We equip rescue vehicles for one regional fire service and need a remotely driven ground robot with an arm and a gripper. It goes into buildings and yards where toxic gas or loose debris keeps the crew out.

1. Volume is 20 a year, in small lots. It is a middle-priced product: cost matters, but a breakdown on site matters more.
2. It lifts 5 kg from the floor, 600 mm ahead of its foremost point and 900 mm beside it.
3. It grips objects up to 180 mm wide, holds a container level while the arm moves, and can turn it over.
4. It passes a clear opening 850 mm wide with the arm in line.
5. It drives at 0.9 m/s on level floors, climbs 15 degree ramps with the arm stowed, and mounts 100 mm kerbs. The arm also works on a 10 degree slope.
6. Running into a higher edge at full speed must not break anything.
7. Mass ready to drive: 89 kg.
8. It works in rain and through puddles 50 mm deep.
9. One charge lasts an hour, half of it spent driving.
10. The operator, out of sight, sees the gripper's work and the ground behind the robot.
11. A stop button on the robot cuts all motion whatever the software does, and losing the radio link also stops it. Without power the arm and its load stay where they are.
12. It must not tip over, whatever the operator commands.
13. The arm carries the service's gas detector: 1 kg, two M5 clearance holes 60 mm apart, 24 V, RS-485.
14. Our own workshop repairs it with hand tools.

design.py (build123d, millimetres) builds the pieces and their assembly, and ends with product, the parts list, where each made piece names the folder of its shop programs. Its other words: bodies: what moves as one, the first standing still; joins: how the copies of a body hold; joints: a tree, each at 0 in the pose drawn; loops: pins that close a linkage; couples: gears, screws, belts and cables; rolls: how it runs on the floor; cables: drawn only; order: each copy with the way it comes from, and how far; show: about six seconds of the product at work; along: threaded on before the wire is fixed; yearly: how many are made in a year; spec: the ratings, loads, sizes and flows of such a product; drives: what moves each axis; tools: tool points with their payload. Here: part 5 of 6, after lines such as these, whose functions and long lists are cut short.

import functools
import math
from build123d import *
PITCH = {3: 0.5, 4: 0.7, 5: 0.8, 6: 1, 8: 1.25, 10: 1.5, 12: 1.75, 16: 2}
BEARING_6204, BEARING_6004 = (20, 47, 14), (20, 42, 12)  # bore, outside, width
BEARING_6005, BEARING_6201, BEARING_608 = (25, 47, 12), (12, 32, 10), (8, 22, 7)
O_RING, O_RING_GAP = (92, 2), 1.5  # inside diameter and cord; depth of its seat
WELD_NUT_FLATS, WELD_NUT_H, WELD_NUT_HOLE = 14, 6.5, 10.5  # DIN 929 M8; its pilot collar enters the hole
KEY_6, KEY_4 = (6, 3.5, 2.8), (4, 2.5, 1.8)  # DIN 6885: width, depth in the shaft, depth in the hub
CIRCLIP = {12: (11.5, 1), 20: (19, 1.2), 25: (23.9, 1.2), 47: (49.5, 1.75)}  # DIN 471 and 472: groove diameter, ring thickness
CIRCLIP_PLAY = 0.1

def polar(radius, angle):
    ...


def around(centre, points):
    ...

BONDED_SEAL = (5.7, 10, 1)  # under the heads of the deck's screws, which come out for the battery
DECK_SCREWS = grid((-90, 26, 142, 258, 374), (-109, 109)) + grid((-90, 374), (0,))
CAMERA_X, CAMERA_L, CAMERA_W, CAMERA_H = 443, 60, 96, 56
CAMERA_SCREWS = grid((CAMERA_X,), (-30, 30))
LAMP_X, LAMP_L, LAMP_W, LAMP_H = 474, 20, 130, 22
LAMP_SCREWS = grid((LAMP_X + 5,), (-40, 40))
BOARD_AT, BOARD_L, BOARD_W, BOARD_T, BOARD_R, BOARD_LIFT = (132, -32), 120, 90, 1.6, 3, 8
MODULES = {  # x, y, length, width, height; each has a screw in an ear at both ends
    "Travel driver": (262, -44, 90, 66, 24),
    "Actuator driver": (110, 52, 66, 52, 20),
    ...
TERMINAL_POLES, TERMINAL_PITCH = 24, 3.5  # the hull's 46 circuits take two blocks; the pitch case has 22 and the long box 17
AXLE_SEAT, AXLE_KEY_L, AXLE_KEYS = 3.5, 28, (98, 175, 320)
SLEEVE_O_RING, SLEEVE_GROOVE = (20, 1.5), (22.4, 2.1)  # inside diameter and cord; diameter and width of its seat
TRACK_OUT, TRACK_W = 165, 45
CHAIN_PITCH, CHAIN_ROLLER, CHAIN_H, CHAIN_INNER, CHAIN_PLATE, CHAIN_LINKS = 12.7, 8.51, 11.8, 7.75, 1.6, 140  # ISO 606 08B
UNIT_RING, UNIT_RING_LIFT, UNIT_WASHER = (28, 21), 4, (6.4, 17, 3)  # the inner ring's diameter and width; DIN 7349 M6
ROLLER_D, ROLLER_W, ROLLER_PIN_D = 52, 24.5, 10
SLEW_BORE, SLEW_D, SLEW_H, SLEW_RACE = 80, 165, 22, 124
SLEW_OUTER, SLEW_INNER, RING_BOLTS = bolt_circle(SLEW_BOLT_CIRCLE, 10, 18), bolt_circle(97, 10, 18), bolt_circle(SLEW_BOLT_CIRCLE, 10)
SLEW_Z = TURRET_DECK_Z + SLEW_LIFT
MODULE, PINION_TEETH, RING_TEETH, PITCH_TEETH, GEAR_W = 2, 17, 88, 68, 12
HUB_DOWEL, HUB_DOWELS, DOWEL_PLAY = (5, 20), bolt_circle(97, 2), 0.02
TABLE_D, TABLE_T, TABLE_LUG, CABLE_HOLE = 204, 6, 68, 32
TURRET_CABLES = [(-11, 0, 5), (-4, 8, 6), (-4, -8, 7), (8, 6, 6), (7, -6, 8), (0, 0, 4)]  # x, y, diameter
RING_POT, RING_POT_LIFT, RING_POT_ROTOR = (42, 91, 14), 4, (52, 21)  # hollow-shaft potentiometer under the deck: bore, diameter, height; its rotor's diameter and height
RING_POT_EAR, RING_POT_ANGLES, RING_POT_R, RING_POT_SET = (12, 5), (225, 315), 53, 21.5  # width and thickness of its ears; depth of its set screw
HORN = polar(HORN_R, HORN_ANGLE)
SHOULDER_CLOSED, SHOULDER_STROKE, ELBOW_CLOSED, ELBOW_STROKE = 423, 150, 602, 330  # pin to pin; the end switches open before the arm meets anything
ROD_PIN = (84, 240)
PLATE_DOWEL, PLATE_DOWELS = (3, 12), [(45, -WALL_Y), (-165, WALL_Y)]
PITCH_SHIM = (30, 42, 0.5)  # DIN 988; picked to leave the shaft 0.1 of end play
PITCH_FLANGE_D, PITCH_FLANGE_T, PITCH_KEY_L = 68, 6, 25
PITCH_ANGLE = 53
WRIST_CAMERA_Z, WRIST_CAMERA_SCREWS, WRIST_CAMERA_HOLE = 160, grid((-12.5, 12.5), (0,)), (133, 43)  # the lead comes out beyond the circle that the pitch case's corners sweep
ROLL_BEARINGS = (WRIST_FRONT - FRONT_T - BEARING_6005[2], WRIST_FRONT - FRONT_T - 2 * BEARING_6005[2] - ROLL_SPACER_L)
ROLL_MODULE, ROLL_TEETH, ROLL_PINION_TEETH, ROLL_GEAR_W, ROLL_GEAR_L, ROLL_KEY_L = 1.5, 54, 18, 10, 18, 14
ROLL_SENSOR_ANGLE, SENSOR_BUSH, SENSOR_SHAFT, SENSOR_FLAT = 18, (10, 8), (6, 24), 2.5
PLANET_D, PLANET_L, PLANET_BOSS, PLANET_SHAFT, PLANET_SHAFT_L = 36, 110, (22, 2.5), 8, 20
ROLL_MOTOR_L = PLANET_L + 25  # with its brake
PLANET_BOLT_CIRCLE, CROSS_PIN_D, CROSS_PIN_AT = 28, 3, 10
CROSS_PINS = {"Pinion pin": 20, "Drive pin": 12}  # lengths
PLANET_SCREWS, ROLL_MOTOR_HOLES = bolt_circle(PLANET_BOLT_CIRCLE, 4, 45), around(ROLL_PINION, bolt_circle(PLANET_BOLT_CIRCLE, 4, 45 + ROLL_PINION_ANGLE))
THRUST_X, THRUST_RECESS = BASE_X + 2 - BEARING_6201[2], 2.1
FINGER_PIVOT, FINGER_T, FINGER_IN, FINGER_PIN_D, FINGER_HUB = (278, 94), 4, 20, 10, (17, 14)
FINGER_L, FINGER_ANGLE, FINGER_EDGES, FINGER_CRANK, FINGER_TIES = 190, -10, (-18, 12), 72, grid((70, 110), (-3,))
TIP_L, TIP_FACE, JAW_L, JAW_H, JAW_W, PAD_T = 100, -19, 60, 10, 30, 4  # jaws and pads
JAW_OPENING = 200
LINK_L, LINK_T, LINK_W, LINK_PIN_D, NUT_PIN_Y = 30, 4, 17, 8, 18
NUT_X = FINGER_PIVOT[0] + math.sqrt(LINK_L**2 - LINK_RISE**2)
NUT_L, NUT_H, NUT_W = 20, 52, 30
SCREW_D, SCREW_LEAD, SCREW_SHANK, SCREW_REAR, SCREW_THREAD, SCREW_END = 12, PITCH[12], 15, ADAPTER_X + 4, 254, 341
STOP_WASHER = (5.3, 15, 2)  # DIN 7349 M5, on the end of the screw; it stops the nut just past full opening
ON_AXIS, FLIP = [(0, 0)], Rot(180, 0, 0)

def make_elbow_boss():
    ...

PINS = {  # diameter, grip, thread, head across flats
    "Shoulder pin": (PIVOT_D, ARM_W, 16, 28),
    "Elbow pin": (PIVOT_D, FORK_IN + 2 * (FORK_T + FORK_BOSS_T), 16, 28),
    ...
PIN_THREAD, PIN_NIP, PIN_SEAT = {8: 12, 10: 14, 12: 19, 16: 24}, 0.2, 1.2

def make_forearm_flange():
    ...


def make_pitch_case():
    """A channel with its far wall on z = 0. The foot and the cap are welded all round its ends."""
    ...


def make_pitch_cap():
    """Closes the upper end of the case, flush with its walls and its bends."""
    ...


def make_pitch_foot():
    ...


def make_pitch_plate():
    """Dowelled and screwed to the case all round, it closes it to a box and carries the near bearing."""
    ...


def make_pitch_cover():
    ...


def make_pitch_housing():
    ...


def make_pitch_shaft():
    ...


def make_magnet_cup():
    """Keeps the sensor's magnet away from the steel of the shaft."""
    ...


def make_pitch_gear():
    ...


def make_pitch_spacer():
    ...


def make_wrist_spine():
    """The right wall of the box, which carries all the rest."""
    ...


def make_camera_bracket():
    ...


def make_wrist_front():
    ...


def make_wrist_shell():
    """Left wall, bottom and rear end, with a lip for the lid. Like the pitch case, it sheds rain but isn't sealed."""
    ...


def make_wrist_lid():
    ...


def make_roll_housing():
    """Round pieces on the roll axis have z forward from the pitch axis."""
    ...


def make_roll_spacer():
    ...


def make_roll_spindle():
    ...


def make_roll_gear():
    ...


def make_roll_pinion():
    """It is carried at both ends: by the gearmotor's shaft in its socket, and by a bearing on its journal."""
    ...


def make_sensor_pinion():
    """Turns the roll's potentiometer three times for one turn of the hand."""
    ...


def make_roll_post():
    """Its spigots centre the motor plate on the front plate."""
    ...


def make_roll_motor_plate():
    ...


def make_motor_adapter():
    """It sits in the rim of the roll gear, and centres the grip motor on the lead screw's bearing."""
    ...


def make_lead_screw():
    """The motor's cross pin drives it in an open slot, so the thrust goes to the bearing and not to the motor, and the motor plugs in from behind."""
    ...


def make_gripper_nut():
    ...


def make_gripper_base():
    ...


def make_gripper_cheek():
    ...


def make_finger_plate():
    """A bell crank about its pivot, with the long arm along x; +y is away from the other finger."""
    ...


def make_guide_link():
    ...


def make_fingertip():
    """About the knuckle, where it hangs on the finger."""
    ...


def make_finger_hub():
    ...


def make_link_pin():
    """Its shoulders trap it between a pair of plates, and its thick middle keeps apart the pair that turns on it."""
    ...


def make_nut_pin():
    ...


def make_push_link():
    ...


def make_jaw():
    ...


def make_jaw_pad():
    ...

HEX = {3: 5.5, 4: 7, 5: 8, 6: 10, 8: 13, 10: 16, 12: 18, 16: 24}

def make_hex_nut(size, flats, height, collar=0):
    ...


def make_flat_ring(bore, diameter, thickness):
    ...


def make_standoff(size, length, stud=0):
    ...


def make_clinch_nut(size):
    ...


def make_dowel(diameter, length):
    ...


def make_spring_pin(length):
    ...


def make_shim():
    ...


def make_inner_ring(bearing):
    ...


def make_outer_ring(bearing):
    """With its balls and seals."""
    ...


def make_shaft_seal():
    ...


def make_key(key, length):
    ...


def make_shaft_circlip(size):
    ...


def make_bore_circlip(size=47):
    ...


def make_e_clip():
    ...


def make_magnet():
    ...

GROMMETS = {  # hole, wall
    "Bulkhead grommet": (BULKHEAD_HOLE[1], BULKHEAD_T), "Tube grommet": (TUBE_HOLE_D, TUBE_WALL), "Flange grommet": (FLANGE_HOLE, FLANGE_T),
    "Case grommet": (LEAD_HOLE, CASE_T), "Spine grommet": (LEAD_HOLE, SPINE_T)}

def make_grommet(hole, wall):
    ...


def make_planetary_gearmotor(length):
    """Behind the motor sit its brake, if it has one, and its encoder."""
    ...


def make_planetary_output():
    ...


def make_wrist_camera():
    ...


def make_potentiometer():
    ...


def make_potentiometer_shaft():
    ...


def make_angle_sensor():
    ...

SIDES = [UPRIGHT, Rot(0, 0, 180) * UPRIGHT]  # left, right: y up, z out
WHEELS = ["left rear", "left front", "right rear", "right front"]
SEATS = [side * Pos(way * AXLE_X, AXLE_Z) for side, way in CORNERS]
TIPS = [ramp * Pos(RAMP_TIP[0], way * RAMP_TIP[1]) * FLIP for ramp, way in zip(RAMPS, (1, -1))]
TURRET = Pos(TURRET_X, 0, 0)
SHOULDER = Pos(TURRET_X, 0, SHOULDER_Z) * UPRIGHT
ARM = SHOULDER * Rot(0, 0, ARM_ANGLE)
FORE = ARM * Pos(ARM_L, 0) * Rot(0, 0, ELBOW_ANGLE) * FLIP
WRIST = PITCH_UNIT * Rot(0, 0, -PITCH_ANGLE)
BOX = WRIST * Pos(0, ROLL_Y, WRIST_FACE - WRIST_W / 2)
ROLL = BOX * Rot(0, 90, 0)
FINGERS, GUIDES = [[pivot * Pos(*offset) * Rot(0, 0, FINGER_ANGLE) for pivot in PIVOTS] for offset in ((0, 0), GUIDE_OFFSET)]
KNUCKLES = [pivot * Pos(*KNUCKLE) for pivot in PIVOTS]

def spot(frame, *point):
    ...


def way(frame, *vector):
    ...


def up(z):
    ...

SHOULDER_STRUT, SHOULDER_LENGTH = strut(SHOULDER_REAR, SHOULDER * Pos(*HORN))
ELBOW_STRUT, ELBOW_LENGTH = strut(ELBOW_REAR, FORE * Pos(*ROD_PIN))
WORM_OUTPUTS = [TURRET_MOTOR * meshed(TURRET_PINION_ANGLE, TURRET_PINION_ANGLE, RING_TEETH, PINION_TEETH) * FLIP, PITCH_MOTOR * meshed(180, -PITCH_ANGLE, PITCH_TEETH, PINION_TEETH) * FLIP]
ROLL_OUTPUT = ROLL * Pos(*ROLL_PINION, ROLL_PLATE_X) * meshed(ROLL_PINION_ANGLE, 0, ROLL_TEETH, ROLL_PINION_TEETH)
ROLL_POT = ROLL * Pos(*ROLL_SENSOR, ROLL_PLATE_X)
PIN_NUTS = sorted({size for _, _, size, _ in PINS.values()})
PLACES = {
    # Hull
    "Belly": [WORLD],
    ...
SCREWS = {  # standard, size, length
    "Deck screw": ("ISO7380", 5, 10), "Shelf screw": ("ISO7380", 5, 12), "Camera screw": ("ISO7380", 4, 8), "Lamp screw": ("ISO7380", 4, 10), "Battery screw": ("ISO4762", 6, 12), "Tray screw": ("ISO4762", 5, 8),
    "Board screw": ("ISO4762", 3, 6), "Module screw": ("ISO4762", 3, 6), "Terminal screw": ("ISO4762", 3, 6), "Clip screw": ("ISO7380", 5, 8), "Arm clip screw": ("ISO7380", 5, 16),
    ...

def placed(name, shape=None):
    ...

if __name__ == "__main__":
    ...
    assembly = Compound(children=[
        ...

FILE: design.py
        *placed("Elbow boss", make_elbow_boss()),  # Elbow boss
        *placed("Forearm flange", make_forearm_flange()),  # Forearm flange
        *placed("Flange grommet", make_grommet(*GROMMETS["Flange grommet"])),  # Flange grommet
        *placed("Tube grommet", make_grommet(*GROMMETS["Tube grommet"])),  # Tube grommet
        *placed("Flange screw"),  # Flange screw
        *placed("Pitch case", make_pitch_case()),  # Pitch case
        *placed("Case grommet", make_grommet(*GROMMETS["Case grommet"])),  # Case grommet
        *placed("Pitch foot", make_pitch_foot()),  # Pitch foot
        *placed("Pitch cap", make_pitch_cap()),  # Pitch cap
        *placed("Pitch plate", make_pitch_plate()),  # Pitch plate
        *placed("Pitch cover", make_pitch_cover()),  # Pitch cover
        *placed("Pitch cover screw"),  # Pitch cover screw
        *placed("Plate dowel", make_dowel(*PLATE_DOWEL)),  # Plate dowel
        *placed("Case screw"),  # Case screw
        *placed("Pitch plate screw"),  # Pitch plate screw
        *placed("Pitch motor screw"),  # Pitch motor screw
        *placed("Pitch housing", make_pitch_housing()),  # Pitch housing
        *placed("Pitch shim", make_shim()),  # Pitch shim
        *placed("Pitch housing screw"),  # Pitch housing screw
        *placed("Pitch bearing inner", make_inner_ring(BEARING_6004)),  # Pitch bearing inner
        *placed("Pitch bearing outer", make_outer_ring(BEARING_6004)),  # Pitch bearing outer
        *placed("Pitch shaft", make_pitch_shaft()),  # Pitch shaft
        *placed("Pitch key", make_key(KEY_6, PITCH_KEY_L)),  # Pitch key
        *placed("Pitch gear", make_pitch_gear()),  # Pitch gear
        *placed("Pitch spacer", make_pitch_spacer()),  # Pitch spacer
        *placed("Pitch circlip", make_shaft_circlip(20)),  # Pitch circlip
        *placed("Magnet cup", make_magnet_cup()),  # Magnet cup
        *placed("Sensor magnet", make_magnet()),  # Sensor magnet
        *placed("Angle sensor", make_angle_sensor()),  # Angle sensor
        *placed("Sensor screw"),  # Sensor screw
        *placed("Wrist spine", make_wrist_spine()),  # Wrist spine
        *placed("Spine grommet", make_grommet(*GROMMETS["Spine grommet"])),  # Spine grommet
        *placed("Spine screw"),  # Spine screw
        *placed("Camera bracket", make_camera_bracket()),  # Camera bracket
        *placed("Bracket screw"),  # Bracket screw
        *placed("Wrist camera", make_wrist_camera()),  # Wrist camera
        *placed("Wrist camera screw"),  # Wrist camera screw
        *placed("Wrist front", make_wrist_front()),  # Wrist front
        *placed("Front screw"),  # Front screw
        *placed("Wrist shell", make_wrist_shell()),  # Wrist shell
        *placed("Shell screw"),  # Shell screw
        *placed("Lid nut", make_clinch_nut(3)),  # Lid nut
        *placed("Wrist lid", make_wrist_lid()),  # Wrist lid
        *placed("Lid screw"),  # Lid screw
        *placed("Roll housing", make_roll_housing()),  # Roll housing
        *placed("Roll housing screw"),  # Roll housing screw
        *placed("Roll seal", make_shaft_seal()),  # Roll seal
        *placed("Roll bearing inner", make_inner_ring(BEARING_6005)),  # Roll bearing inner
        *placed("Roll bearing outer", make_outer_ring(BEARING_6005)),  # Roll bearing outer
        *placed("Roll spacer", make_roll_spacer()),  # Roll spacer
        *placed("Bore circlip", make_bore_circlip()),  # Bore circlip
        *placed("Roll spindle", make_roll_spindle()),  # Roll spindle
        *placed("Roll key", make_key(KEY_4, ROLL_KEY_L)),  # Roll key
        *placed("Roll gear", make_roll_gear()),  # Roll gear
        *placed("Roll circlip", make_shaft_circlip(25)),  # Roll circlip
        *placed("Roll post", make_roll_post()),  # Roll post
        *placed("Roll post screw"),  # Roll post screw
        *placed("Roll motor plate", make_roll_motor_plate()),  # Roll motor plate
        *placed("Roll plate screw"),  # Roll plate screw
        *placed("Roll gearmotor", make_planetary_gearmotor(ROLL_MOTOR_L)),  # Roll gearmotor
        *placed("Roll sensor", make_potentiometer()),  # Roll sensor
        *placed("Pinion bearing outer", make_outer_ring(BEARING_608)),  # Pinion bearing outer
        *placed("Sensor nut", make_hex_nut(10, HEX[10], 5)),  # Sensor nut
        *placed("Roll sensor shaft", make_potentiometer_shaft()),  # Roll sensor shaft
        *placed("Sensor pinion", make_sensor_pinion()),  # Sensor pinion
        *placed("Sensor set screw"),  # Sensor set screw
        *placed("Roll output", make_planetary_output()),  # Roll output
        *placed("Roll pinion", make_roll_pinion()),  # Roll pinion
        *placed("Pinion bearing inner", make_inner_ring(BEARING_608)),  # Pinion bearing inner
        *placed("Pinion pin", make_spring_pin(CROSS_PINS["Pinion pin"])),  # Pinion pin
        *placed("Gearmotor screw"),  # Gearmotor screw
        *placed("Motor adapter", make_motor_adapter()),  # Motor adapter
        *placed("Adapter screw"),  # Adapter screw
        *placed("Grip gearmotor", make_planetary_gearmotor(PLANET_L)),  # Grip gearmotor
        *placed("Grip output", make_planetary_output()),  # Grip output
        *placed("Lead screw", make_lead_screw()),  # Lead screw
        *placed("Drive pin", make_spring_pin(CROSS_PINS["Drive pin"])),  # Drive pin
        *placed("Thrust bearing inner", make_inner_ring(BEARING_6201)),  # Thrust bearing inner
        *placed("Thrust bearing outer", make_outer_ring(BEARING_6201)),  # Thrust bearing outer
        *placed("Screw circlip", make_shaft_circlip(12)),  # Screw circlip
        *placed("Gripper base", make_gripper_base()),  # Gripper base
        *placed("Base screw"),  # Base screw
        *placed("Gripper cheek", make_gripper_cheek()),  # Gripper cheek
        *placed("Cheek screw"),  # Cheek screw
        *placed("Gripper nut", make_gripper_nut()),  # Gripper nut
        *placed("Stop washer", make_flat_ring(*STOP_WASHER)),  # Stop washer
        *placed("Stop washer screw"),  # Stop washer screw
        *placed("Nut pin", make_nut_pin()),  # Nut pin
        *placed("Pin clip", make_e_clip()),  # Pin clip
        *placed("Finger plate", make_finger_plate()),  # Finger plate
        *placed("Guide link", make_guide_link()),  # Guide link
        *placed("Finger hub", make_finger_hub()),  # Finger hub
        *placed("Link pin", make_link_pin()),  # Link pin
        *placed("Push link", make_push_link()),  # Push link
        *placed("Finger post", make_standoff(4, 2 * FINGER_IN)),  # Finger post
        *placed("Finger screw"),  # Finger screw
        *placed("Guide post", make_standoff(4, 2 * FINGER_IN)),  # Guide post
        *placed("Guide post screw"),  # Guide post screw
        *placed("Fingertip", make_fingertip()),  # Fingertip
        *placed("Jaw", make_jaw()),  # Jaw
        *placed("Jaw pad", make_jaw_pad()),  # Jaw pad
        *placed("Jaw screw"),  # Jaw screw
    ])


# ================================================================ Product: pieces
S235, C45, ALLOY, INOX, HARD_INOX = "mild steel S235", "steel C45", "alloy steel 42CrMo4", "stainless steel 304", "stainless steel 420"
AL5052, AL6061, AL7075, ACETAL, BRONZE = "aluminium 5052-H32", "aluminium 6061-T6", "aluminium 7075-T6", "acetal (POM)", "phosphor bronze"
BLACK, BRIGHT, ZINC, DARK = "black paint", "stainless steel", "zinc steel", "blackened steel"

MADE = {
    (S235, BLACK): ["Belly", "Hull side", "Cross tube", "Terminal pad", "Sensor pad", "Lifting peg", "Step wall", "Rear rim", "Front rim", "Tray tab", "Side box", "Battery tray", "Battery pillar", "Battery bar", "Stay", "Turntable",
                    "Pedestal cheek", "Shoulder boss", "Forearm tube", "Root plate", "Heel plate", "Elbow boss", "Forearm flange"],
    (C45, DARK): ["Ring gear", "Stop sleeve", "Pitch shaft", "Roll spindle", "Roll pinion", "Lead screw", "Link pin", "Nut pin"],
    (ALLOY, ZINC): list(PINS),
    (ALLOY, DARK): ["Rear axle", "Front axle", "Pinion"],
    (INOX, BRIGHT): ["Track bridge", "Tie shim", "Camera hood", "Pitch cover", "Wrist shell", "Wrist lid", "Push link"],
    (HARD_INOX, BRIGHT): ["Seal sleeve"],
    (AL5052, BLACK): ["Deck cover", "Arm side", "Arm floor", "Arm roof", "Arm bulkhead", "Fork plate", "Fork boss"],
    (AL5052, "aluminium"): ["Electronics tray", "Lamp shelf", "Bearing spacer", "Left ramp", "Right ramp", "Pitch case", "Pitch foot", "Pitch cap", "Camera bracket"],
    (AL6061, BLACK): ["Rear housing", "Front housing", "Slide rail", "Turret hub", "Pin keeper", "Pitch plate", "Gripper base", "Gripper cheek", "Fingertip", "Jaw"],
    (AL6061, "aluminium"): ["Motor tie", "Axle spacer", "Wheel spacer", "Turret deck", "Actuator collar", "Pitch housing", "Pitch spacer", "Magnet cup", "Wrist spine", "Wrist front", "Roll housing",
                            "Roll spacer", "Roll post", "Roll motor plate", "Motor adapter", "Finger plate", "Guide link"],
    (AL7075, BLACK): ["Sprocket", "Sprocket hub", "Wheel hub", "Side bar"],
    (AL7075, "aluminium"): ["Pitch gear", "Roll gear"],
    (BRONZE, "bronze"): ["Finger hub", "Gripper nut"],
    (ACETAL, "black plastic"): ["Guide strip", "Ramp roller", "Cable quill", "Rod collar", "Sensor pinion"],
    ("PA12", "black plastic"): ["Gear guard"],
    ("rubber EPDM", "black rubber"): ["Jaw pad"],
    ("foam", "black rubber"): ["Deck gasket", "Turret gasket", "Battery pad"],  # closed-cell EPDM
    ("FR4", "green plastic"): ["Controller board"]}


def threads(male, size, points, start, end, pitch=None):
    return [{"male": male, "d": size, "pitch": pitch or PITCH[size], "from": [x, y, start], "to": [x, y, end]} for x, y in points]


def unit(name, finish, grams, *tapped, material="steel"):
    return {"bought": name, "finish": finish, "material": material, "grams": grams, **({"threads": sum(tapped, [])} if tapped else {})}


def post(length, grams):
    return unit(f"hexagon standoff M4 x {length}, female-female, 7 across flats, aluminium", "aluminium", grams, threads(False, 4, ON_AXIS, 0, 12), threads(False, 4, ON_AXIS, length, length - 12), material="aluminium")


PANEL_THREAD = threads(True, 16, ON_AXIS, 0, -10, 1)
TRAVEL_UNIT = "right-angle gear motor 24 V 350 W, gearbox 45:1, 67 rpm, 40 N m, hollow shaft 20 in two 6007 bearings, with spring brake and Hall sensor"
SLEW_UNIT = "bolted crossed roller bearing 80 x 165 x 22, sealed, static 50.9 kN"
WORM_UNIT = "self-locking worm gear motor 24 V 40 W, 12 rpm, 13 N m, keyed shaft 12, with a slip clutch set to 22 N m (the worm bears 40 at rest) and two-channel Hall encoder"
ROLL_UNIT = "planetary gear motor 36 mm, 24 V 12 W, 15 rpm, 4 N m, cross-drilled shaft 8, with a spring brake (24 V 0.15 A) that holds 6 N m at the output, and two-channel Hall encoder"
GRIP_UNIT = "planetary gear motor 36 mm, 24 V 30 W, 100 rpm, 1.8 N m, cross-drilled shaft 8, with two-channel Hall encoder"
POT_UNIT = "five-turn potentiometer 22 mm, 5k linear, bush M10 x 0.75, D shaft 6"
RING_POT_UNIT = "hollow-shaft potentiometer {} x {}, 10k, 340 degrees, linearity 0.3 %".format(*RING_POT[:2])
BAR_UNIT = "self-aligning oval flange bearing unit KFL004, shaft 20, sealed, zinc alloy housing, bolts 71 apart, static 5 kN"
SHOULDER_UNIT = f"self-locking linear actuator 24 V 7 A, 6000 N, stroke {SHOULDER_STROKE}, 10 mm/s, with adjustable end switches and potentiometer"
ELBOW_UNIT = f"self-locking linear actuator 24 V 11 A, 5000 N, stroke {ELBOW_STROKE}, 20 mm/s, with adjustable end switches and potentiometer"
DETECTOR_UNIT = "gas detector 24 V 2 W, RS-485, with display and alarm"
CAMERA_UNIT = "driving camera 12 V 4 W with light, IP66"
STOP_UNIT = "latching emergency stop button M16, 1 NC, 24 V 3 A"
SEAL = unit("rotary shaft seal 28 x 40 x 7, type A, nbr", "black rubber", 10, material="rubber NBR")
BOUGHT = {
    "Weld nut": unit("hexagon weld nut DIN 929 M8", BLACK, 5, threads(False, 8, ON_AXIS, -0.9, WELD_NUT_H)),
    "Deck plug": unit("keyed circular socket M16 with right-angle plug, 24 poles, 3 A, IP67", "nickel", 38, PANEL_THREAD, material="brass"),
    "Power plug": unit("keyed circular socket M16 with right-angle plug, 4 poles, 16 A, IP67", "nickel", 38, PANEL_THREAD, material="brass"),
    "Green lamp": unit("signal lamp M16, LED 24 V 20 mA", "#20d060 plastic", 12, PANEL_THREAD, material="PC"),
    "Charge plug": unit("keyed charging socket M16 with right-angle plug, 2 poles, 10 A", "nickel", 55, PANEL_THREAD, material="brass"),
    "Stop button": unit(STOP_UNIT, "black plastic", 18, PANEL_THREAD, material="PA6"),
    "Stop button head": unit(STOP_UNIT, "#d02020 plastic", 8, material="PA6"),
    "Key switch": unit("key switch M16, off - on - spring-return reset, 2 NO, 24 V 5 A", "chrome", 35, PANEL_THREAD, material="brass"),
    "Aerial": unit("whip aerial 2.4 GHz on an M16 bulkhead socket", "light grey plastic", 60, PANEL_THREAD, material="ABS"),
    "Front camera": unit("panel camera M16, 12 V 2 W, with LED ring, 120 degrees, IP67", BLACK, 30, PANEL_THREAD, material="aluminium"),
    "Panel nut": unit("panel nut M16 x 1", "nickel", 3, threads(False, 16, ON_AXIS, 0, 3, 1), material="brass"),
    "Gland": unit("cable gland M16 x 1.5 for cables of 4.5 to 9, nickel-plated brass, with its O-ring seal, IP68", "nickel", 22, threads(True, 16, ON_AXIS, 0, -8, 1.5), material="brass"),
    "Gland nut": unit("gland lock nut M16 x 1.5", "nickel", 3, threads(False, 16, ON_AXIS, 0, 3, 1.5), material="brass"),
    "Rear camera": unit(CAMERA_UNIT, "#1f7f8f paint", 260, *[threads(False, 4, around((-CAMERA_X, 0), CAMERA_SCREWS), *span) for span in ((0, 9), (CAMERA_H, CAMERA_H - 9))], material="aluminium"),
    "Camera cap": unit(CAMERA_UNIT, "aluminium", 8, material="aluminium"),
    "Camera light": unit(CAMERA_UNIT, "white plastic", 4, material="PC"),
    "Lamp bar": unit("LED lamp bar 24 V 10 W, IP67", "white plastic", 110, threads(False, 4, around((-LAMP_X, 0), LAMP_SCREWS), 0, -9), material="aluminium"),
    "Wrist camera": unit("wrist camera 12 V 4 W with ring light, 120 degrees, IP66", "black paint", 55, threads(False, 3, WRIST_CAMERA_SCREWS, 0, 8), material="aluminium"),
    "Battery": unit("lithium battery pack 24 V 30 Ah, 60 A, with protection board, thermistor, 10 A charge fuse and keyed plug", "#2050a0 plastic", 4600, material="ABS"),
    "Board standoff": unit(f"hexagon standoff M3 x {BOARD_LIFT}, male-female, brass", "brass", 2, threads(True, 3, ON_AXIS, 0, -5), threads(False, 3, ON_AXIS, BOARD_LIFT, 2), material="brass"),
    "Travel driver": unit("dual motor driver 24 V, 2 x 30 A, RS-485", "#b02020 paint", 150, material="aluminium"),
    "Actuator driver": unit("dual motor driver 24 V, 2 x 15 A, RS-485, with current reading", "#b02020 paint", 70, material="aluminium"),
    "Contactor": unit("DC contactor 24 V 100 A, coil 24 V 0.15 A", "black plastic", 140, material="PA6"),
    "Converter": unit("DC converter 24 V to 12 V, 5 A", "aluminium", 80, material="aluminium"),
    "Radio": unit("data and video radio 12 V 6 W, 2.4 GHz, with four camera ports fused at 1 A, and link and restart outputs", "aluminium", 60, material="aluminium"),
    "Fuse holder": unit("fuse holder with a 60 A main fuse", "black plastic", 35, material="PA6"),
    "Fuse block": unit("three-way blade fuse block with fuses of 25 A, 10 A and 5 A", "black plastic", 25, material="PA6"),
    "Terminal block": unit(f"through terminal block with keyed plugs, {TERMINAL_POLES} poles at {TERMINAL_PITCH} pitch, 8 A", "#2f9e44 plastic", 65, material="PA6"),
    "Tilt sensor": unit("two-axis inclinometer with gyroscope, 24 V 1 W, RS-485, 0.3 degrees", "black plastic", 40, material="PA6"),
    "Cable tie": unit("nylon strap tie, 4.8 wide, closed round the trunk of three cables", "white plastic", 1.45, material="PA6"),
    "Roll sensor": unit(POT_UNIT, "#2050a0 plastic", 17, threads(True, 10, ON_AXIS, 0, SENSOR_BUSH[1], 0.75), material="brass"), "Roll sensor shaft": unit(POT_UNIT, "steel", 7),
    "Stop washer": unit("heavy washer DIN 7349 {} x {} x {}".format(*STOP_WASHER), ZINC, 2.4),
    "Cable clip": unit("plastic-coated steel cable clip for a bundle of 18, M5", ZINC, 9),
    **{name: unit(f"open grommet for a hole of {hole} in a wall of {wall}", "black rubber", round(hole * (wall + 8) / 150, 1), material="rubber EPDM") for name, (hole, wall) in GROMMETS.items()},
    "Turret grommet": unit(f"membrane grommet for a hole of {CABLE_HOLE} in a wall of {TABLE_T}, pierced for {len(TURRET_CABLES)} cables, IP65", "black rubber", 4, material="rubber EPDM"),
    "Drive gearmotor": unit(TRAVEL_UNIT, "dark grey paint", 4600, material="aluminium"),
    "Drive output": unit(TRAVEL_UNIT, "steel", 390),
    "Track": unit(f"attachment roller chain ISO 606 08B, {CHAIN_LINKS} links, with a cleat on every third link, nickel-plated", "nickel", 1950),
    "Rim half": unit("half of a split rim 2.10-4, four bolts", "#1565c0 paint", 330),
    "Tyre": unit("pneumatic tyre 3.00-4 with inner tube", "black rubber", 1080, material="rubber NR"),
    "Axle seal": SEAL, "Roll seal": SEAL,
    "Roller screw": unit("shoulder screw 10 x 25, M8, ISO 7379, 12.9", DARK, 30, threads(True, 8, ON_AXIS, 0, -13)),
    "Deck screw seal": unit("bonded seal {} x {} x {}, steel ring with an NBR lip".format(*BONDED_SEAL), ZINC, 0.4),
    "Pitch shim": unit("shim ring {} x {} x {}, steel, DIN 988".format(*PITCH_SHIM), "steel", 2.6),
    **{name: unit(f"slotted spring pin ISO 8752 {CROSS_PIN_D} x {length}, heavy duty, 6.32 kN", DARK, 0.035 * length, material="spring steel") for name, length in CROSS_PINS.items()},
    "Slewing ring outer": unit(SLEW_UNIT, DARK, 1479),
    "Slewing ring inner": unit(SLEW_UNIT, DARK, 1121, threads(False, 5, SLEW_INNER, 0, SLEW_H)),
    "Turret sensor": unit(RING_POT_UNIT, "black plastic", 90, material="PA6"),
    "Turret sensor rotor": unit(RING_POT_UNIT, "aluminium", 40, [{"male": False, "d": 3, "pitch": PITCH[3], "from": [0, RING_POT_ROTOR[0] / 2, -RING_POT_SET], "to": [0, RING_POT[0] / 2, -RING_POT_SET]}], material="aluminium"),
    "Load pin": unit("load pin 16 x 98, M12, 10 kN both ways, 0.5 %, stainless, with amplifier 24 V 0.5 W, RS-485, IP67", BRIGHT, 240),
    "Bar bearing outer": unit(BAR_UNIT, "dark grey paint", 125, material="zinc"), "Bar bearing inner": unit(BAR_UNIT, "steel", 40),
    "Unit washer": unit("heavy washer DIN 7349 {} x {} x {}".format(*UNIT_WASHER), ZINC, 4.6),
    "Angle sensor": unit("magnetic angle sensor 5 V, 12 bit, in a sealed cap", "black plastic", 25, material="PA6"),
    "Worm gearmotor": unit(WORM_UNIT, BLACK, 700, material="aluminium"),
    "Worm output": unit(WORM_UNIT, "steel", 47),
    "Roll gearmotor": unit(ROLL_UNIT, "steel", 499, threads(False, 3, PLANET_SCREWS, 0, -7)), "Roll output": unit(ROLL_UNIT, "steel", 11),
    "Grip gearmotor": unit(GRIP_UNIT, "steel", 409, threads(False, 3, PLANET_SCREWS, 0, -7)), "Grip output": unit(GRIP_UNIT, "steel", 11),
    "Shoulder actuator": unit(SHOULDER_UNIT, BLACK, 1420, material="aluminium"), "Shoulder rod": unit(SHOULDER_UNIT, "chrome", 560),
    "Elbow actuator": unit(ELBOW_UNIT, BLACK, 1750, material="aluminium"), "Elbow rod": unit(ELBOW_UNIT, "chrome", 700),
    "Pivot bush": unit("flanged bush 20 x 23 x 21.5, flange 30, wrapped bronze, ISO 3547", "bronze", 21, material="bronze"),
    "Gas detector": unit(DETECTOR_UNIT, "#d8c22a paint", 520, material="aluminium"), "Detector cover": unit(DETECTOR_UNIT, "light grey paint", 110, material="aluminium"),
    "Detector window": unit(DETECTOR_UNIT, "dark grey plastic", 14, material="glass"), "Detector cap": unit(DETECTOR_UNIT, "light grey paint", 25, material="aluminium"),
    "Detector plug": unit(DETECTOR_UNIT, BRIGHT, 30), "Detector alarm": unit(DETECTOR_UNIT, BRIGHT, 150), "Detector sensor": unit(DETECTOR_UNIT, BRIGHT, 110),
    "Detector beacon": unit(DETECTOR_UNIT, "#c02020 plastic", 10, material="PC"), "Detector guard": unit(DETECTOR_UNIT, "#d03030 plastic", 10, material="ABS"),
    "Finger post": post(2 * FINGER_IN, 4), "Guide post": post(2 * FINGER_IN, 4),
    **{name: unit(f"parallel key DIN6885 A {key[0]} x {key[0]} x {length}, steel C45", "bright steel", grams, material=C45)
       for name, key, length, grams in (("Motor key", KEY_6, AXLE_KEY_L, 7.55), ("Hub key", KEY_6, AXLE_KEY_L, 7.55), ("Pitch key", KEY_6, PITCH_KEY_L, 6.7), ("Roll key", KEY_4, ROLL_KEY_L, 1.65))},
    **{name: unit(f"{kind} {size} x {CIRCLIP[size][1]}, groove {CIRCLIP[size][0]} x {CIRCLIP[size][1] + CIRCLIP_PLAY:g}", DARK, grams, material="spring steel")
       for name, kind, size, grams in (("Pitch circlip", "shaft circlip DIN 471", 20, 1.31), ("Roll circlip", "shaft circlip DIN 471", 25, 1.84), ("Screw circlip", "shaft circlip DIN 471", 12, 0.5),
                                       ("Bore circlip", "bore circlip DIN 472", 47, 6.48), ("Housing circlip", "bore circlip DIN 472", 47, 6.48))},
    **{f"{name} bearing {ring}": {"bought": f"BEARING {number}"} for name, number in (("Axle", 6204), ("End", 6204), ("Pitch", 6004), ("Roll", 6005), ("Pinion", 608), ("Thrust", 6201)) for ring in ("inner", "outer")},
    **{name: {"bought": "{} M{}x{}".format(*screw), **({"finish": BRIGHT} if name in ("Shell screw", "Lid screw", "Bridge screw") else {})} for name, screw in SCREWS.items()},
    "Hub dowel": {"bought": "ISO2338 {}x{}".format(*HUB_DOWEL)}, "Plate dowel": {"bought": "ISO2338 {}x{}".format(*PLATE_DOWEL)}, "Rail nut": {"bought": "CLINCH M5"}, "Sensor nut": {"bought": "ISO4035 M10x0.75"},
    **{f"Lock nut M{size}": {"bought": f"ISO7040 M{size}"} for size in (5, *PIN_NUTS)},
    **{f"Washer M{size}": {"bought": f"ISO7089 M{size}"} for size in PIN_NUTS},
    "Gasket stop": {"bought": "ISO7089 M6"}, "Housing O-ring": {"bought": "ORING {}x{}".format(*O_RING)},
    "Lid nut": {"bought": "CLINCH M3", "material": "hardened stainless steel", "finish": BRIGHT},  # type SP, which is harder than the 304 shell
    "Ramp washer": {"bought": "ISO7089 M6"}, "Sleeve O-ring": {"bought": "ORING {}x{}".format(*SLEEVE_O_RING)}, "Load pin washer": {"bought": "ISO7089 M12"}, "Load pin nut": {"bought": "ISO7040 M12"},
    "Guide nut": {"bought": "ISO7040 M5"}, "Roller nut": {"bought": "ISO4032 M8"}, "Axle nut": {"bought": "ISO7040 M16"}, "Axle washer": {"bought": "ISO7089 M16"},
    "Jack nut": {"bought": "ISO4032 M8"}, "Pin clip": {"bought": "DIN6799 6"},
    "Sensor magnet": {"bought": "MAGNET 6x3"}}  # it is magnetised across its diameter
PIECES = {**{name: {"folder": name.lower().replace(" ", "_"), "material": material, "finish": finish} for (material, finish), names in MADE.items() for name in names}, **BOUGHT}
for name, (_, grip, size, _) in PINS.items():
    PIECES[name]["threads"] = threads(True, size, ON_AXIS, grip + 1 + 1.5 * PITCH[size], grip + PIN_THREAD[size])
PIECES["Load pin"]["threads"] = PIECES["Actuator pin"]["threads"]
PIECES["Lead screw"]["threads"] = threads(True, SCREW_D, ON_AXIS, SCREW_THREAD, SCREW_END, SCREW_LEAD)
PIECES["Gripper nut"]["threads"] = [{"male": False, "d": SCREW_D, "pitch": SCREW_LEAD, "from": [-NUT_L / 2, 0, 0], "to": [NUT_L / 2, 0, 0]}]


# ================================================================ Product: bodies and joins
def numbered(item):
    """A piece's name stands for all its copies, (name, 2, 3) for those two."""
    name, *numbers = (item,) if isinstance(item, str) else item
    return [(name, number) for number in numbers or range(1, len(PLACES[name]) + 1)]


def copies(*items):
    return [f"{name}-{number}" for item in items for name, number in numbered(item)]


def share(k, parts, *names):
    """The k-th of equal shares in the copies of each piece."""
    return [(name, *range(k * len(PLACES[name]) // parts + 1, (k + 1) * len(PLACES[name]) // parts + 1)) for name in names]


def between(first, last):
    names = list(PLACES)
    return names[names.index(first):names.index(last) + 1]


def join(kind, firsts, seconds):
    """The copies of the longer list are dealt out evenly to those of the shorter."""
    a, b = copies(firsts), copies(seconds)
    count = max(len(a), len(b))
    return [[a[k * len(a) // count], b[k * len(b) // count], kind] for k in range(count)]


HANDS = ["left", "right"]
JAWS = ["upper", "lower"]
LINKS = [f"{jaw} link {k}" for jaw in JAWS for k in (1, 2)]
BODIES = {
    "hull": copies("Belly"),
    **{f"{wheel} wheel": copies(*share(k, 4, "Hub key", "Axle bearing inner", "Sleeve O-ring", "Seal sleeve", "Sprocket hub", "Sprocket", "Sprocket screw", "Axle spacer", "Bar bearing inner",
                                       "Wheel spacer", "Wheel hub", "Rim half", "Tyre", "Wheel screw", "Axle washer", "Axle nut"),
                                *share(k // 2, 2, *(("Front axle", "End bearing inner") if k % 2 else ("Rear axle", "Motor key", "Drive output")))) for k, wheel in enumerate(WHEELS)},
    **{f"{hand} roller": copies(("Ramp roller", k + 1)) for k, hand in enumerate(HANDS)},
    "turret": copies("Slewing ring inner", *between("Turret hub", "Quill screw"), "Turret sensor rotor", "Rotor set screw", ("Worm gearmotor", 1), "Turret motor screw", "Pedestal cheek", "Shoulder boss",
                     ("Pivot bush", 1, 2), "Horn pin", ("Washer M10", 1), ("Lock nut M10", 1), ("Rod collar", 1, 2), ("Cable clip", 4, 7), ("Clip screw", 4), ("Arm clip screw", 2), ("Lock nut M5", 4)),
    "turret pinion": copies(("Worm output", 1), ("Pinion", 1), ("Set screw", 1)),
    "lower arm": copies(*between("Arm side", "Fork boss"), "Actuator collar", "Shoulder pin", "Elbow pin", "Actuator pin", "Washer M12", "Washer M16", "Lock nut M12", "Lock nut M16",
                        *between("Load pin", "Detector screw"), ("Cable clip", 3, 5, 6), ("Clip screw", 3, 5), ("Arm clip screw", 1), ("Lock nut M5", 3)),
    **{name.lower(): copies(name) for name in between("Shoulder actuator", "Elbow rod")},
    "forearm": copies(*between("Forearm tube", "Pitch housing screw"), "Pitch bearing outer", "Angle sensor", "Sensor screw", ("Pivot bush", 3, 4), "Rod pin", ("Washer M10", 2), ("Lock nut M10", 2),
                      ("Rod collar", 3, 4), ("Worm gearmotor", 2), ("Gland", 2), ("Terminal block", 3), ("Terminal screw", 5, 6)),
    "pitch pinion": copies(("Worm output", 2), ("Pinion", 2), ("Set screw", 2)),
    "wrist": copies("Pitch bearing inner", *between("Pitch shaft", "Sensor magnet"), *between("Wrist spine", "Roll seal"), "Roll bearing outer", "Roll spacer", "Bore circlip", *between("Roll post", "Sensor nut"),
                    ("Gearmotor screw", 1, 2, 3, 4), ("Gland", 3), ("Gland nut", 2), ("Terminal block", 4), ("Terminal screw", 7, 8)),
    "roll pinion": copies("Roll output", "Roll pinion", "Pinion bearing inner", "Pinion pin"),
    "sensor pinion": copies("Roll sensor shaft", "Sensor pinion", "Sensor set screw"),
    "hand": copies("Roll bearing inner", *between("Roll spindle", "Roll circlip"), *between("Motor adapter", "Grip gearmotor"), ("Gearmotor screw", 5, 6, 7, 8), "Thrust bearing outer",
                   *between("Gripper base", "Cheek screw"), "Finger pin", "Washer M8", "Lock nut M8"),
    "lead screw": copies("Grip output", "Lead screw", "Drive pin", "Thrust bearing inner", "Screw circlip", "Stop washer", "Stop washer screw"),
    "gripper nut": copies("Gripper nut", "Nut pin", "Pin clip"),
    **{f"{jaw} finger": copies(*share(k, 2, "Finger plate", "Finger post", "Finger screw"), ("Finger hub", k + 1), ("Link pin", k + 1, k + 3)) for k, jaw in enumerate(JAWS)},
    **{f"{jaw} guide": copies(*share(k, 2, "Guide link", "Guide post", "Guide post screw"), ("Finger hub", k + 3), ("Link pin", k + 5)) for k, jaw in enumerate(JAWS)},
    **{f"{jaw} tip": copies(*share(k, 2, "Fingertip", "Jaw", "Jaw pad", "Jaw screw")) for k, jaw in enumerate(JAWS)},
    **{link: copies(("Push link", k + 1)) for k, link in enumerate(LINKS)}}

WELDS = [  # MIG fillets on the hull, turntable and forearm; TIG on the aluminium arm and pitch case; the nuts on sheet are projection welded
    ("Belly", "Hull side"), ("Cross tube", "Hull side"), ("Terminal pad", ("Hull side", 2)), ("Sensor pad", ("Hull side", 2)),
    ("Battery pillar", "Belly"), ("Lifting peg", "Hull side"), ("Stay", "Hull side"), ("Stay", "Side box"), (("Weld nut", *range(9, 13)), "Stay"),
    ("Step wall", "Hull side"), ("Rear rim", "Hull side"), ("Rear rim", "Belly"), ("Rear rim", "Step wall"), ("Front rim", "Hull side"), ("Front rim", "Belly"), ("Front rim", "Step wall"),
    (("Tray tab", 1, 3, 2, 4), "Hull side"), ("Side box", "Hull side"), ("Battery tray", "Belly"), (("Weld nut", *range(1, 9)), "Side box"), (("Weld nut", *range(13, 21)), "Hull side"),
    ("Pedestal cheek", "Turntable"), ("Pedestal cheek", "Shoulder boss"),
    ("Arm floor", "Arm side"), ("Arm roof", "Arm side"), ("Arm bulkhead", "Arm side"), ("Fork plate", "Arm bulkhead"), ("Fork boss", "Fork plate"),
    ("Root plate", "Forearm tube"), ("Root plate", "Heel plate"), ("Root plate", "Elbow boss"), ("Heel plate", "Forearm tube"), ("Forearm flange", "Forearm tube"), ("Pitch foot", "Pitch case"), ("Pitch cap", "Pitch case")]
PRESS_FITS = [  # seals, wrapped bushes, dowels and spring pins are sold over size and drawn as fitted
    (("Axle bearing inner", 1, 3), "Rear axle"), (("Axle bearing inner", 2, 4), "Front axle"), ("End bearing inner", "Front axle"), (("Axle seal", 1, 3), "Rear housing"), (("Axle seal", 2, 4), "Front housing"),
    ("Rail nut", "Side box"), ("Hub dowel", "Turret hub"), ("Plate dowel", "Pitch case"), (("Pivot bush", 1, 2), "Shoulder boss"), (("Pivot bush", 3, 4), "Elbow boss"),
    (("Pitch bearing inner", 1), "Pitch shaft"), ("Roll seal", "Roll housing"), ("Roll bearing inner", "Roll spindle"), ("Thrust bearing inner", "Lead screw"),
    ("Pinion bearing inner", "Roll pinion"), ("Pinion pin", "Roll output"), ("Pinion pin", "Roll pinion"), ("Drive pin", "Grip output"), ("Lid nut", "Wrist shell")]
CIRCLIPS = [("Pitch circlip", "Pitch shaft"), ("Roll circlip", "Roll spindle"), ("Screw circlip", "Lead screw"), ("Bore circlip", "Roll housing"),
            (("Housing circlip", 1, 3), "Rear housing"), (("Housing circlip", 2, 4), "Front housing")]
GLUED = [("Magnet cup", "Pitch shaft"), ("Sensor magnet", "Magnet cup"), ("Jaw pad", "Jaw"), ("Battery pad", "Battery bar")]
JOINS = [entry for kind, pairs in (("weld", WELDS), ("press", PRESS_FITS), ("snap", CIRCLIPS), ("glue", GLUED)) for first, second in pairs for entry in join(kind, first, second)]


# ================================================================ Product: axes and drives. The ranges count from the pose as drawn.
SHOULDER_RANGE, ELBOW_RANGE, PITCH_RANGE = [-15, 85], [-28, 72], [PITCH_ANGLE - 90, PITCH_ANGLE + 90]
FINGER_RANGE = [round(math.degrees(math.asin((gap / 2 + PAD_T - TIP_FACE - FINGER_PIVOT[1]) / FINGER_L)) - FINGER_ANGLE, 1) for gap in (0.5, JAW_OPENING)]
FINGER_SWING = [FINGER_RANGE[0] - 0.1, FINGER_RANGE[1] + 0.1]
ACROSS, VERTICAL, FORWARD, BACKWARD = [0, -1, 0], [0, 0, 1], way(BOX, 1, 0, 0), way(BOX, -1, 0, 0)


def nut_travel(finger):
    x, y = polar(FINGER_CRANK, finger - 90)
    return round(FINGER_PIVOT[0] + x + math.sqrt(LINK_L**2 - (FINGER_PIVOT[1] + y - NUT_PIN_Y)**2) - NUT_X, 1)


def hinge(name, base, moves, frame, axis, limits=None):
    return {"name": name, "type": "hinge", "on": base, "moves": moves, "at": spot(frame, 0, 0, 0), "axis": axis, **({"range": limits} if limits else {})}


def slide(name, base, moves, frame, limits):
    return {"name": name, "type": "slide", "on": base, "moves": moves, "at": spot(frame, 0, 0, 0), "axis": way(frame, 1, 0, 0), "range": limits}


NUT_RANGE = [nut_travel(angle) for angle in FINGER_RANGE]
GRIP_RANGE = [round(360 * travel / SCREW_LEAD) for travel in NUT_RANGE]
JOINTS = [
    *[hinge(wheel, "hull", f"{wheel} wheel", seat * up(TRACK_OUT), ACROSS) for wheel, seat in zip(WHEELS, SEATS)],
    *[hinge(f"{hand} roller", "hull", f"{hand} roller", tip * up(ROLLER_W / 2), ACROSS) for hand, tip in zip(HANDS, TIPS)],
    hinge("turret", "hull", "turret", TURRET * up(SLEW_Z + SLEW_H / 2), VERTICAL, [-90, 90]),
    hinge("turret pinion", "turret", "turret pinion", WORM_OUTPUTS[0], VERTICAL),
    hinge("shoulder", "turret", "lower arm", ARM, ACROSS, SHOULDER_RANGE),
    hinge("shoulder actuator", "lower arm", "shoulder actuator", SHOULDER_STRUT, ACROSS, [-15, 15]),
    slide("shoulder rod", "shoulder actuator", "shoulder rod", SHOULDER_STRUT, [SHOULDER_CLOSED - SHOULDER_LENGTH, SHOULDER_CLOSED + SHOULDER_STROKE - SHOULDER_LENGTH]),
    hinge("elbow", "lower arm", "forearm", FORE, ACROSS, ELBOW_RANGE),
    hinge("elbow actuator", "lower arm", "elbow actuator", ELBOW_STRUT, ACROSS, [-20, 20]),
    slide("elbow rod", "elbow actuator", "elbow rod", ELBOW_STRUT, [ELBOW_CLOSED - ELBOW_LENGTH, ELBOW_CLOSED + ELBOW_STROKE - ELBOW_LENGTH]),
    {**hinge("wrist pitch", "forearm", "wrist", WRIST, way(WRIST, 0, 0, 1), PITCH_RANGE), "holds_by": ["Worm gearmotor-2", "Worm output-2"]},
    hinge("pitch pinion", "forearm", "pitch pinion", WORM_OUTPUTS[1], way(WRIST, 0, 0, 1)),
    hinge("wrist roll", "wrist", "hand", ROLL * up(ROLL_BEARINGS[0]), FORWARD, [-180, 180]),
    hinge("roll pinion", "wrist", "roll pinion", ROLL_OUTPUT, FORWARD),
    hinge("sensor pinion", "wrist", "sensor pinion", ROLL_POT, FORWARD),
    hinge("gripper", "hand", "lead screw", ROLL * up(THRUST_X), BACKWARD, GRIP_RANGE),
    slide("gripper nut", "hand", "gripper nut", BOX * Pos(NUT_X, 0), NUT_RANGE),
    *[hinge(f"{jaw} {part}", "hand", f"{jaw} {part}", frame, way(frame, 0, 0, 1), FINGER_SWING) for part, frames in (("finger", FINGERS), ("guide", GUIDES)) for jaw, frame in zip(JAWS, frames)],
    *[hinge(f"{jaw} tip", f"{jaw} finger", f"{jaw} tip", knuckle, way(knuckle, 0, 0, -1), FINGER_SWING) for jaw, knuckle in zip(JAWS, KNUCKLES)],
    *[hinge(link, f"{link.split()[0]} finger", link, place * up(LINK_T / 2), ACROSS, [-30, 30]) for link, place in zip(LINKS, PLACES["Push link"])]]
LOOPS = [{"between": ["shoulder rod", "turret"], "at": spot(SHOULDER, *HORN), "axis": ACROSS}, {"between": ["elbow rod", "forearm"], "at": spot(FORE, *ROD_PIN), "axis": ACROSS},
         *[{"between": [link, "gripper nut"], "at": spot(place, LINK_L, 0, LINK_T / 2), "axis": ACROSS} for link, place in zip(LINKS, PLACES["Push link"])],
         *[{"between": [f"{jaw} guide", f"{jaw} tip"], "at": spot(guide, FINGER_L, 0, 0), "axis": ACROSS} for jaw, guide in zip(JAWS, GUIDES)]]
COUPLES = [
    *[{"follows": f"{hand} front", "drive": f"{hand} rear", "between": copies(("Sprocket", 2 * k + 2, 2 * k + 1)), "belt": f"Track-{k + 1}"} for k, hand in enumerate(HANDS)],
    {"follows": "turret pinion", "drive": "turret", "ratio": RING_TEETH / PINION_TEETH, "between": ["Pinion-1", "Ring gear-1"]},
    {"follows": "pitch pinion", "drive": "wrist pitch", "ratio": -PITCH_TEETH / PINION_TEETH, "between": ["Pinion-2", "Pitch gear-1"]},
    {"follows": "roll pinion", "drive": "wrist roll", "ratio": -ROLL_TEETH / ROLL_PINION_TEETH, "between": ["Roll pinion-1", "Roll gear-1"]},
    {"follows": "sensor pinion", "drive": "wrist roll", "ratio": -ROLL_TEETH / ROLL_PINION_TEETH, "between": ["Sensor pinion-1", "Roll gear-1"]},
    {"follows": "gripper nut", "drive": "gripper", "ratio": SCREW_LEAD / 360, "between": ["Gripper nut-1", "Lead screw-1"]}]
# The actuators' torques are those at their shortest levers (59 and 62), and their speeds those at their longest (95 and 252). The drivers' current limits set the peaks.
# Worms and lead screws lock themselves, and the roll has a spring brake. A blow slips the clutches of turret (114 N m) and pitch (88 N m) before it harms their worms.
# Turret, shoulder, elbow, pitch and roll have absolute sensors on their own side of any clutch. The gripper finds its zero at the stop washer.
DRIVES = [
    *[{"joint": f"{hand} rear", "by": copies(("Drive gearmotor", k + 1), ("Drive output", k + 1)), "rated": 40, "peak": 62, "speed": 400, "brake": True} for k, hand in enumerate(HANDS)],
    {"joint": "turret", "by": ["Worm gearmotor-1", "Worm output-1"], "rated": 60, "peak": 84, "speed": 13.9},
    {"joint": "shoulder", "by": ["Shoulder actuator-1", "Shoulder rod-1"], "rated": 350, "peak": 420, "speed": 6},
    {"joint": "elbow", "by": ["Elbow actuator-1", "Elbow rod-1"], "rated": 300, "peak": 360, "speed": 4.5},
    {"joint": "wrist pitch", "by": ["Worm gearmotor-2", "Worm output-2"], "rated": 48, "peak": 66, "speed": 18},
    {"joint": "wrist roll", "by": ["Roll gearmotor-1", "Roll output-1"], "rated": 11, "peak": 17, "speed": 30, "brake": True},
    {"joint": "gripper", "by": ["Grip gearmotor-1", "Grip output-1"], "rated": 1.8, "peak": 2, "speed": 600}]
# The ranges are the joints' own, and a level arm would tip the robot. The controller works out the tipping margin, the angle between the plumb line and the line from the centre of mass
# to the nearest pair of tyres, from the tilt sensor, the absolute sensors of turret and arm, and the moment about the shoulder, which the load pin gives at rest and in motion.
# At the forward limits 1 kg in the gripper puts 90 to 120 N on the pin, which reads to 50 N. The controller refuses every move that would break a limit, bring the arm within 20 of the hull, or lift more than the payload.
# If a load is handed to it that breaks the margin, it only lets go or draws in.
LIMITS = {
    "tipping_margin": 10,
    "shoulder_by_elbow": [[-28, -1, 44], [-14, -14, 38], [0, -15, 32], [24, -15, 26], [36, -15, 24], [48, -15, 26], [60, -15, 35], [72, -15, 85]],  # elbow, least and most shoulder: that margin with 5 kg on level floor
    "travel_speed_by_margin": [[10, 500], [22, 910]],  # mm a second; a stop with locked wheels leaves the robot standing
    "travel_acceleration": 1000}


# ================================================================ Product: order of assembly
def put(*items, side=(0, 0, 1), travel=60, then=()):
    """Steps that bring copies in from a side of their own frame; "then" continues the way outward in the frame of the robot."""
    steps = {}
    for name, number in (entry for item in items for entry in numbered(item)):
        steps.setdefault((name, *way(PLACES[name][number - 1], *side)), []).append(f"{name}-{number}")
    return [bring(names, direction, travel, then) for (_, *direction), names in steps.items()]


def bring(names, direction, travel, then=()):
    if then:
        return {"put": names, "path": [[travel * value for value in direction], *map(list, then)]}
    return {"put": names, "from": list(direction), "travel": travel}


def group(name, first, steps, direction, travel, then=()):
    return [{"group": name, "steps": [{"put": copies(first)}, *steps]}, bring([f"@{name}"], direction, travel, then)]


def bearing(name, number, direction, travel):
    return bring(copies((f"{name} bearing inner", number), (f"{name} bearing outer", number)), direction, travel)


BACK, X_SIDE, LIFT = (0, 0, -1), (1, 0, 0), (0, 0, 300)
OUT = [way(side, 0, 0, 1) for side in SIDES]
INWARD = [way(side, 0, 0, -1) for side in SIDES]
RIGHTWARD, REARWARD = OUT[1], [1, 0, 0]


def from_inside(item, travel):
    """Down through the open deck, to the middle of the hull, and from there onto the wall."""
    return [step for name, number in numbered(item) for step in put((name, number), travel=travel, then=[(0, -PLACES[name][number - 1].position.Y or 1, 0), LIFT])]


def hull_steps():
    steps = [{"put": ["Belly-1"]}, *put("Battery pillar", "Battery tray", travel=300)]
    steps += group("left side", ("Hull side", 1), put(("Weld nut", 13, 14, 15, 16)), OUT[0], 20)
    steps += group("right side", ("Hull side", 2), put(("Weld nut", 17, 18, 19, 20), "Terminal pad", "Sensor pad", "Cross tube"), OUT[1], 260)
    steps += [bring(["Step wall-1"], VERTICAL, 60), *put("Tray tab", travel=120)]
    steps += put("Lifting peg", "Stay")
    for k in (0, 1):
        nuts = put(("Weld nut", *range(4 * k + 1, 4 * k + 5)), *share(k, 2, "Rail nut"), travel=15, then=[way(SIDES[k], 0, 0, -100)])
        steps += group(f"{HANDS[k]} box", ("Side box", k + 1), nuts, OUT[k], 130)
    steps += put(("Weld nut", 9, 10, 11, 12), "Rear rim", "Front rim")
    steps += [step for item in ("Tilt sensor", ("Terminal screw", 9, 10), ("Terminal block", 1, 2), ("Terminal screw", 1, 2, 3, 4)) for step in put(item, travel=100, then=[(-40, 0, 0), LIFT])]
    steps += [bring(copies("Stop button", "Stop button head"), REARWARD, 50), *put("Green lamp", "Charge plug", "Key switch", "Aerial", "Front camera", ("Gland", 1), ("Power plug", 2), ("Deck plug", 4, 5))]
    steps += from_inside(("Panel nut", 1, 2, 3, 4, 5, 10, 11, 12, 13), 45) + from_inside(("Gland nut", 1), 45)
    steps += [bring(["Lamp shelf-1"], REARWARD, 120), *put("Shelf screw", travel=120), *from_inside(("Lock nut M5", 1, 2), 45)]
    steps += put("Lamp bar", side=BACK) + put("Lamp screw") + [bring(copies("Rear camera", "Camera cap", "Camera light"), VERTICAL, 80)]
    return steps + put(("Camera screw", 1, 2), travel=40, then=[(150, 0, 0)]) + put("Camera hood", ("Camera screw", 3, 4))


def axle_steps():
    """Each axle is built into its housing on the bench. The spigots of the rear housings carry the gearboxes until the long screws are in."""
    steps = [bring(copies(*share(s, 2, "Drive gearmotor", "Drive output")), INWARD[s], 45, [LIFT]) for s in (0, 1)]
    for k, wheel in enumerate(WHEELS):
        s, end = k // 2, wheel.split()[1].title()
        inner_end = [bearing("End", s + 1, INWARD[s], 20)] if k % 2 else put(("Motor key", s + 1), travel=20)
        axle = group(f"{wheel} axle", (f"{end} axle", s + 1), [bearing("Axle", k + 1, OUT[s], 250), *inner_end], INWARD[s], 320)
        housing = [*put(("Axle seal", k + 1), ("Housing O-ring", k + 1), side=BACK), *axle, *put(("Housing circlip", k + 1), side=BACK, travel=80)]
        steps += group(f"{wheel} housing", (f"{end} housing", s + 1), housing, OUT[s], 60)
    return steps + [bring(copies(name), VERTICAL, 240) for name in ("Motor tie", "Tie shim")] + put("Gearbox screw", "Housing screw", travel=280)

def running_gear_steps(s):
    """One side of the robot."""
    out, corners = OUT[s], (2 * s, 2 * s + 1)
    steps = [bring(copies(("Slide rail", s + 1)), out, 100), bring(copies(("Guide strip", s + 3)), out, 100), *put(*share(s, 2, "Rail screw"))]
    steps += put(*share(s, 2, "Jack nut", "Jack screw"), travel=120)
    steps += group(f"{HANDS[s]} bridge", ("Track bridge", s + 1), [bring(copies(("Guide strip", s + 1)), VERTICAL, 60), *put(*share(s, 2, "Guide screw", "Guide nut"))], VERTICAL, 170)
    steps += put(*share(s, 2, "Bridge screw"), travel=20, then=[way(SIDES[s], 0, 0, 220)])
    for k in corners:
        steps += put(("Sleeve O-ring", k + 1), ("Seal sleeve", k + 1), travel=240) + put(("Hub key", 2 * k + 1), travel=10, then=[way(SIDES[s], 0, 0, 230)])
        steps += group(f"{WHEELS[k]} sprocket", ("Sprocket hub", k + 1), put(("Sprocket", k + 1), side=BACK) + put(*share(k, 4, "Sprocket screw")), out, 240)
        steps += put(("Axle spacer", k + 1), travel=200)
    steps.append({"put": [f"Track-{s + 1}"], "in_place": "wound"})
    ramp = [*put(f"{HANDS[s].title()} ramp", side=BACK), *put(*share(s, 2, "Ramp washer", "Ramp screw", "Ramp roller", "Roller screw", "Roller nut"))]
    steps += group(f"{HANDS[s]} bar", ("Side bar", s + 1), ramp, out, 180)
    steps += put(*share(s, 2, "Stay screw"), travel=200)
    for k in corners:
        steps += [bearing("Bar", k + 1, out, 140), *put(*share(k, 4, "Unit washer", "Unit screw"))]  # the axle sets the bearing's place
        steps += put(("Wheel spacer", k + 1), travel=130) + put(("Hub key", 2 * k + 2), travel=10, then=[way(SIDES[s], 0, 0, 80)])
        wheel = [*put(("Rim half", 2 * k + 1), side=BACK), *put(("Tyre", k + 1), travel=100), *put(("Rim half", 2 * k + 2), *share(k, 4, "Wheel screw"))]
        steps += group(f"{WHEELS[k]} wheel", ("Wheel hub", k + 1), wheel, out, 100) + put(("Axle washer", k + 1), ("Axle nut", k + 1))
    return steps


def electrics_steps():
    steps = put("Battery", travel=280)
    steps += group("battery clamp", "Battery bar", put("Battery pad", side=BACK), VERTICAL, 25, [(30, 0, 0), LIFT]) + put("Battery screw", travel=120)
    steps += group("electronics", "Electronics tray", put("Board standoff", "Controller board", "Board screw", *MODULES, "Module screw"), VERTICAL, 120) + put("Tray screw", travel=120)
    return steps + put("Deck gasket", ("Gasket stop", *range(1, len(DECK_SCREWS) + 1))) + group("deck", "Deck cover", put(("Power plug", 1), ("Deck plug", 1, 2, 3), ("Panel nut", 6, 7, 8, 9)), VERTICAL, 80) + put("Deck screw seal", "Deck screw")


def worm_drive_steps(k):
    return [{"group": f"worm drive {k}", "steps": [{"put": copies(("Worm gearmotor", k), ("Worm output", k))}, *put(("Pinion", k), ("Set screw", k))]}]


def turret_steps():
    table = [bring(["Pedestal cheek-1", "Pedestal cheek-2"], VERTICAL, 20), *put("Shoulder boss", travel=150), *put(("Pivot bush", 1, 2), travel=90), *put("Turret grommet", side=BACK),
             *put("Cable quill", "Quill screw"), bring(["Cable clip-7"], REARWARD, 90), *put(("Arm clip screw", 2)), *put(("Lock nut M5", 4), travel=20, then=[(90, 0, 0)]),
             *worm_drive_steps(1), bring(["@worm drive 1"], VERTICAL, 30, [(-120, 0, 0)]), *put("Turret motor screw"), *put("Gear guard", side=BACK), *put("Guard screw")]
    steps = [*put("Bearing spacer"), bring(copies("Slewing ring outer", "Slewing ring inner"), VERTICAL, 40), *put("Ring gear", "Ring screw", "Turret hub", "Hub dowel"),
             *group("turntable", "Turntable", table, VERTICAL, 100), *put("Turntable screw", travel=200), *put("Stop sleeve", "Stop screw"),
             bring(copies("Turret sensor", "Turret sensor rotor"), BACK, 40), *put("Turret sensor screw", "Rotor set screw", ("Cable clip", 1, 2, 4), ("Clip screw", 1, 2, 4))]
    seal = put("Turret gasket", ("Gasket stop", *range(len(DECK_SCREWS) + 1, len(PLACES["Gasket stop"]) + 1)))
    return seal + group("turret", "Turret deck", steps, VERTICAL, 60) + put("Turret deck screw", travel=220)


def pin_steps(name, number, size, end, travel=160):
    return put((name, number), side=BACK, travel=travel) + put((f"Washer M{size}", end), (f"Lock nut M{size}", end), travel=travel)


def arm_steps():
    left = OUT[0]
    steps = [bring(copies("Arm floor"), left, 100), bring(copies("Arm roof"), left, 100), bring(copies("Arm bulkhead"), left, 100), *put(("Arm side", 1)), bring(copies("Fork plate"), way(ARM, 1, 0, 0), 20),
             *put(("Fork boss", 1)), *put(("Fork boss", 2), side=BACK), *put("Bulkhead grommet", travel=160),
             bring(["Cable clip-6"], RIGHTWARD, 30, [way(ARM, -320, 0, 0)]), *put(("Arm clip screw", 1)), *put(("Lock nut M5", 3), travel=30, then=[way(ARM, -320, 0, 0)]),
             bring(copies("Shoulder actuator", "Shoulder rod"), way(ARM, -1, 0, 0), 650), *put(("Actuator collar", 1, 2)),
             *put("Load pin", side=BACK, travel=160), *put("Pin keeper", side=BACK), *put("Keeper screw", "Load pin washer", "Load pin nut"),
             bring(copies("Elbow actuator", "Elbow rod"), way(ARM, 0, 1, 0), 150), *put(("Actuator collar", 3, 4)), *pin_steps("Actuator pin", 1, 12, 1),
             *put(("Cable clip", 3, 5), ("Clip screw", 3, 5)), bring(copies(*between("Gas detector", "Detector guard")), left, 40), *put("Detector screw", travel=100)]
    steps = group("lower arm", ("Arm side", 2), steps, VERTICAL, 250) + pin_steps("Shoulder pin", 1, 16, 1, 420)
    steps += [bring(copies(("Rod collar", 1, 2)), way(ARM, -1, 0, 0), 250), *pin_steps("Horn pin", 1, 10, 1, 420)]
    forearm = [bring(copies("Heel plate"), way(FORE, -1, 0, 0), 20), *put(("Root plate", 1)), *put(("Root plate", 2), side=BACK), *put("Elbow boss", travel=80), *put("Forearm flange"),
               *put("Flange grommet"), *put("Tube grommet", side=BACK, travel=300), *put(("Pivot bush", 3, 4))]
    steps += group("forearm", "Forearm tube", forearm, way(ELBOW_STRUT, 1, 0, 0), 400) + pin_steps("Elbow pin", 1, 16, 2, 420)
    return steps + [bring(copies(("Rod collar", 3, 4)), way(FORE, 1, -0.5, 0), 400), *pin_steps("Rod pin", 1, 10, 2, 420)]
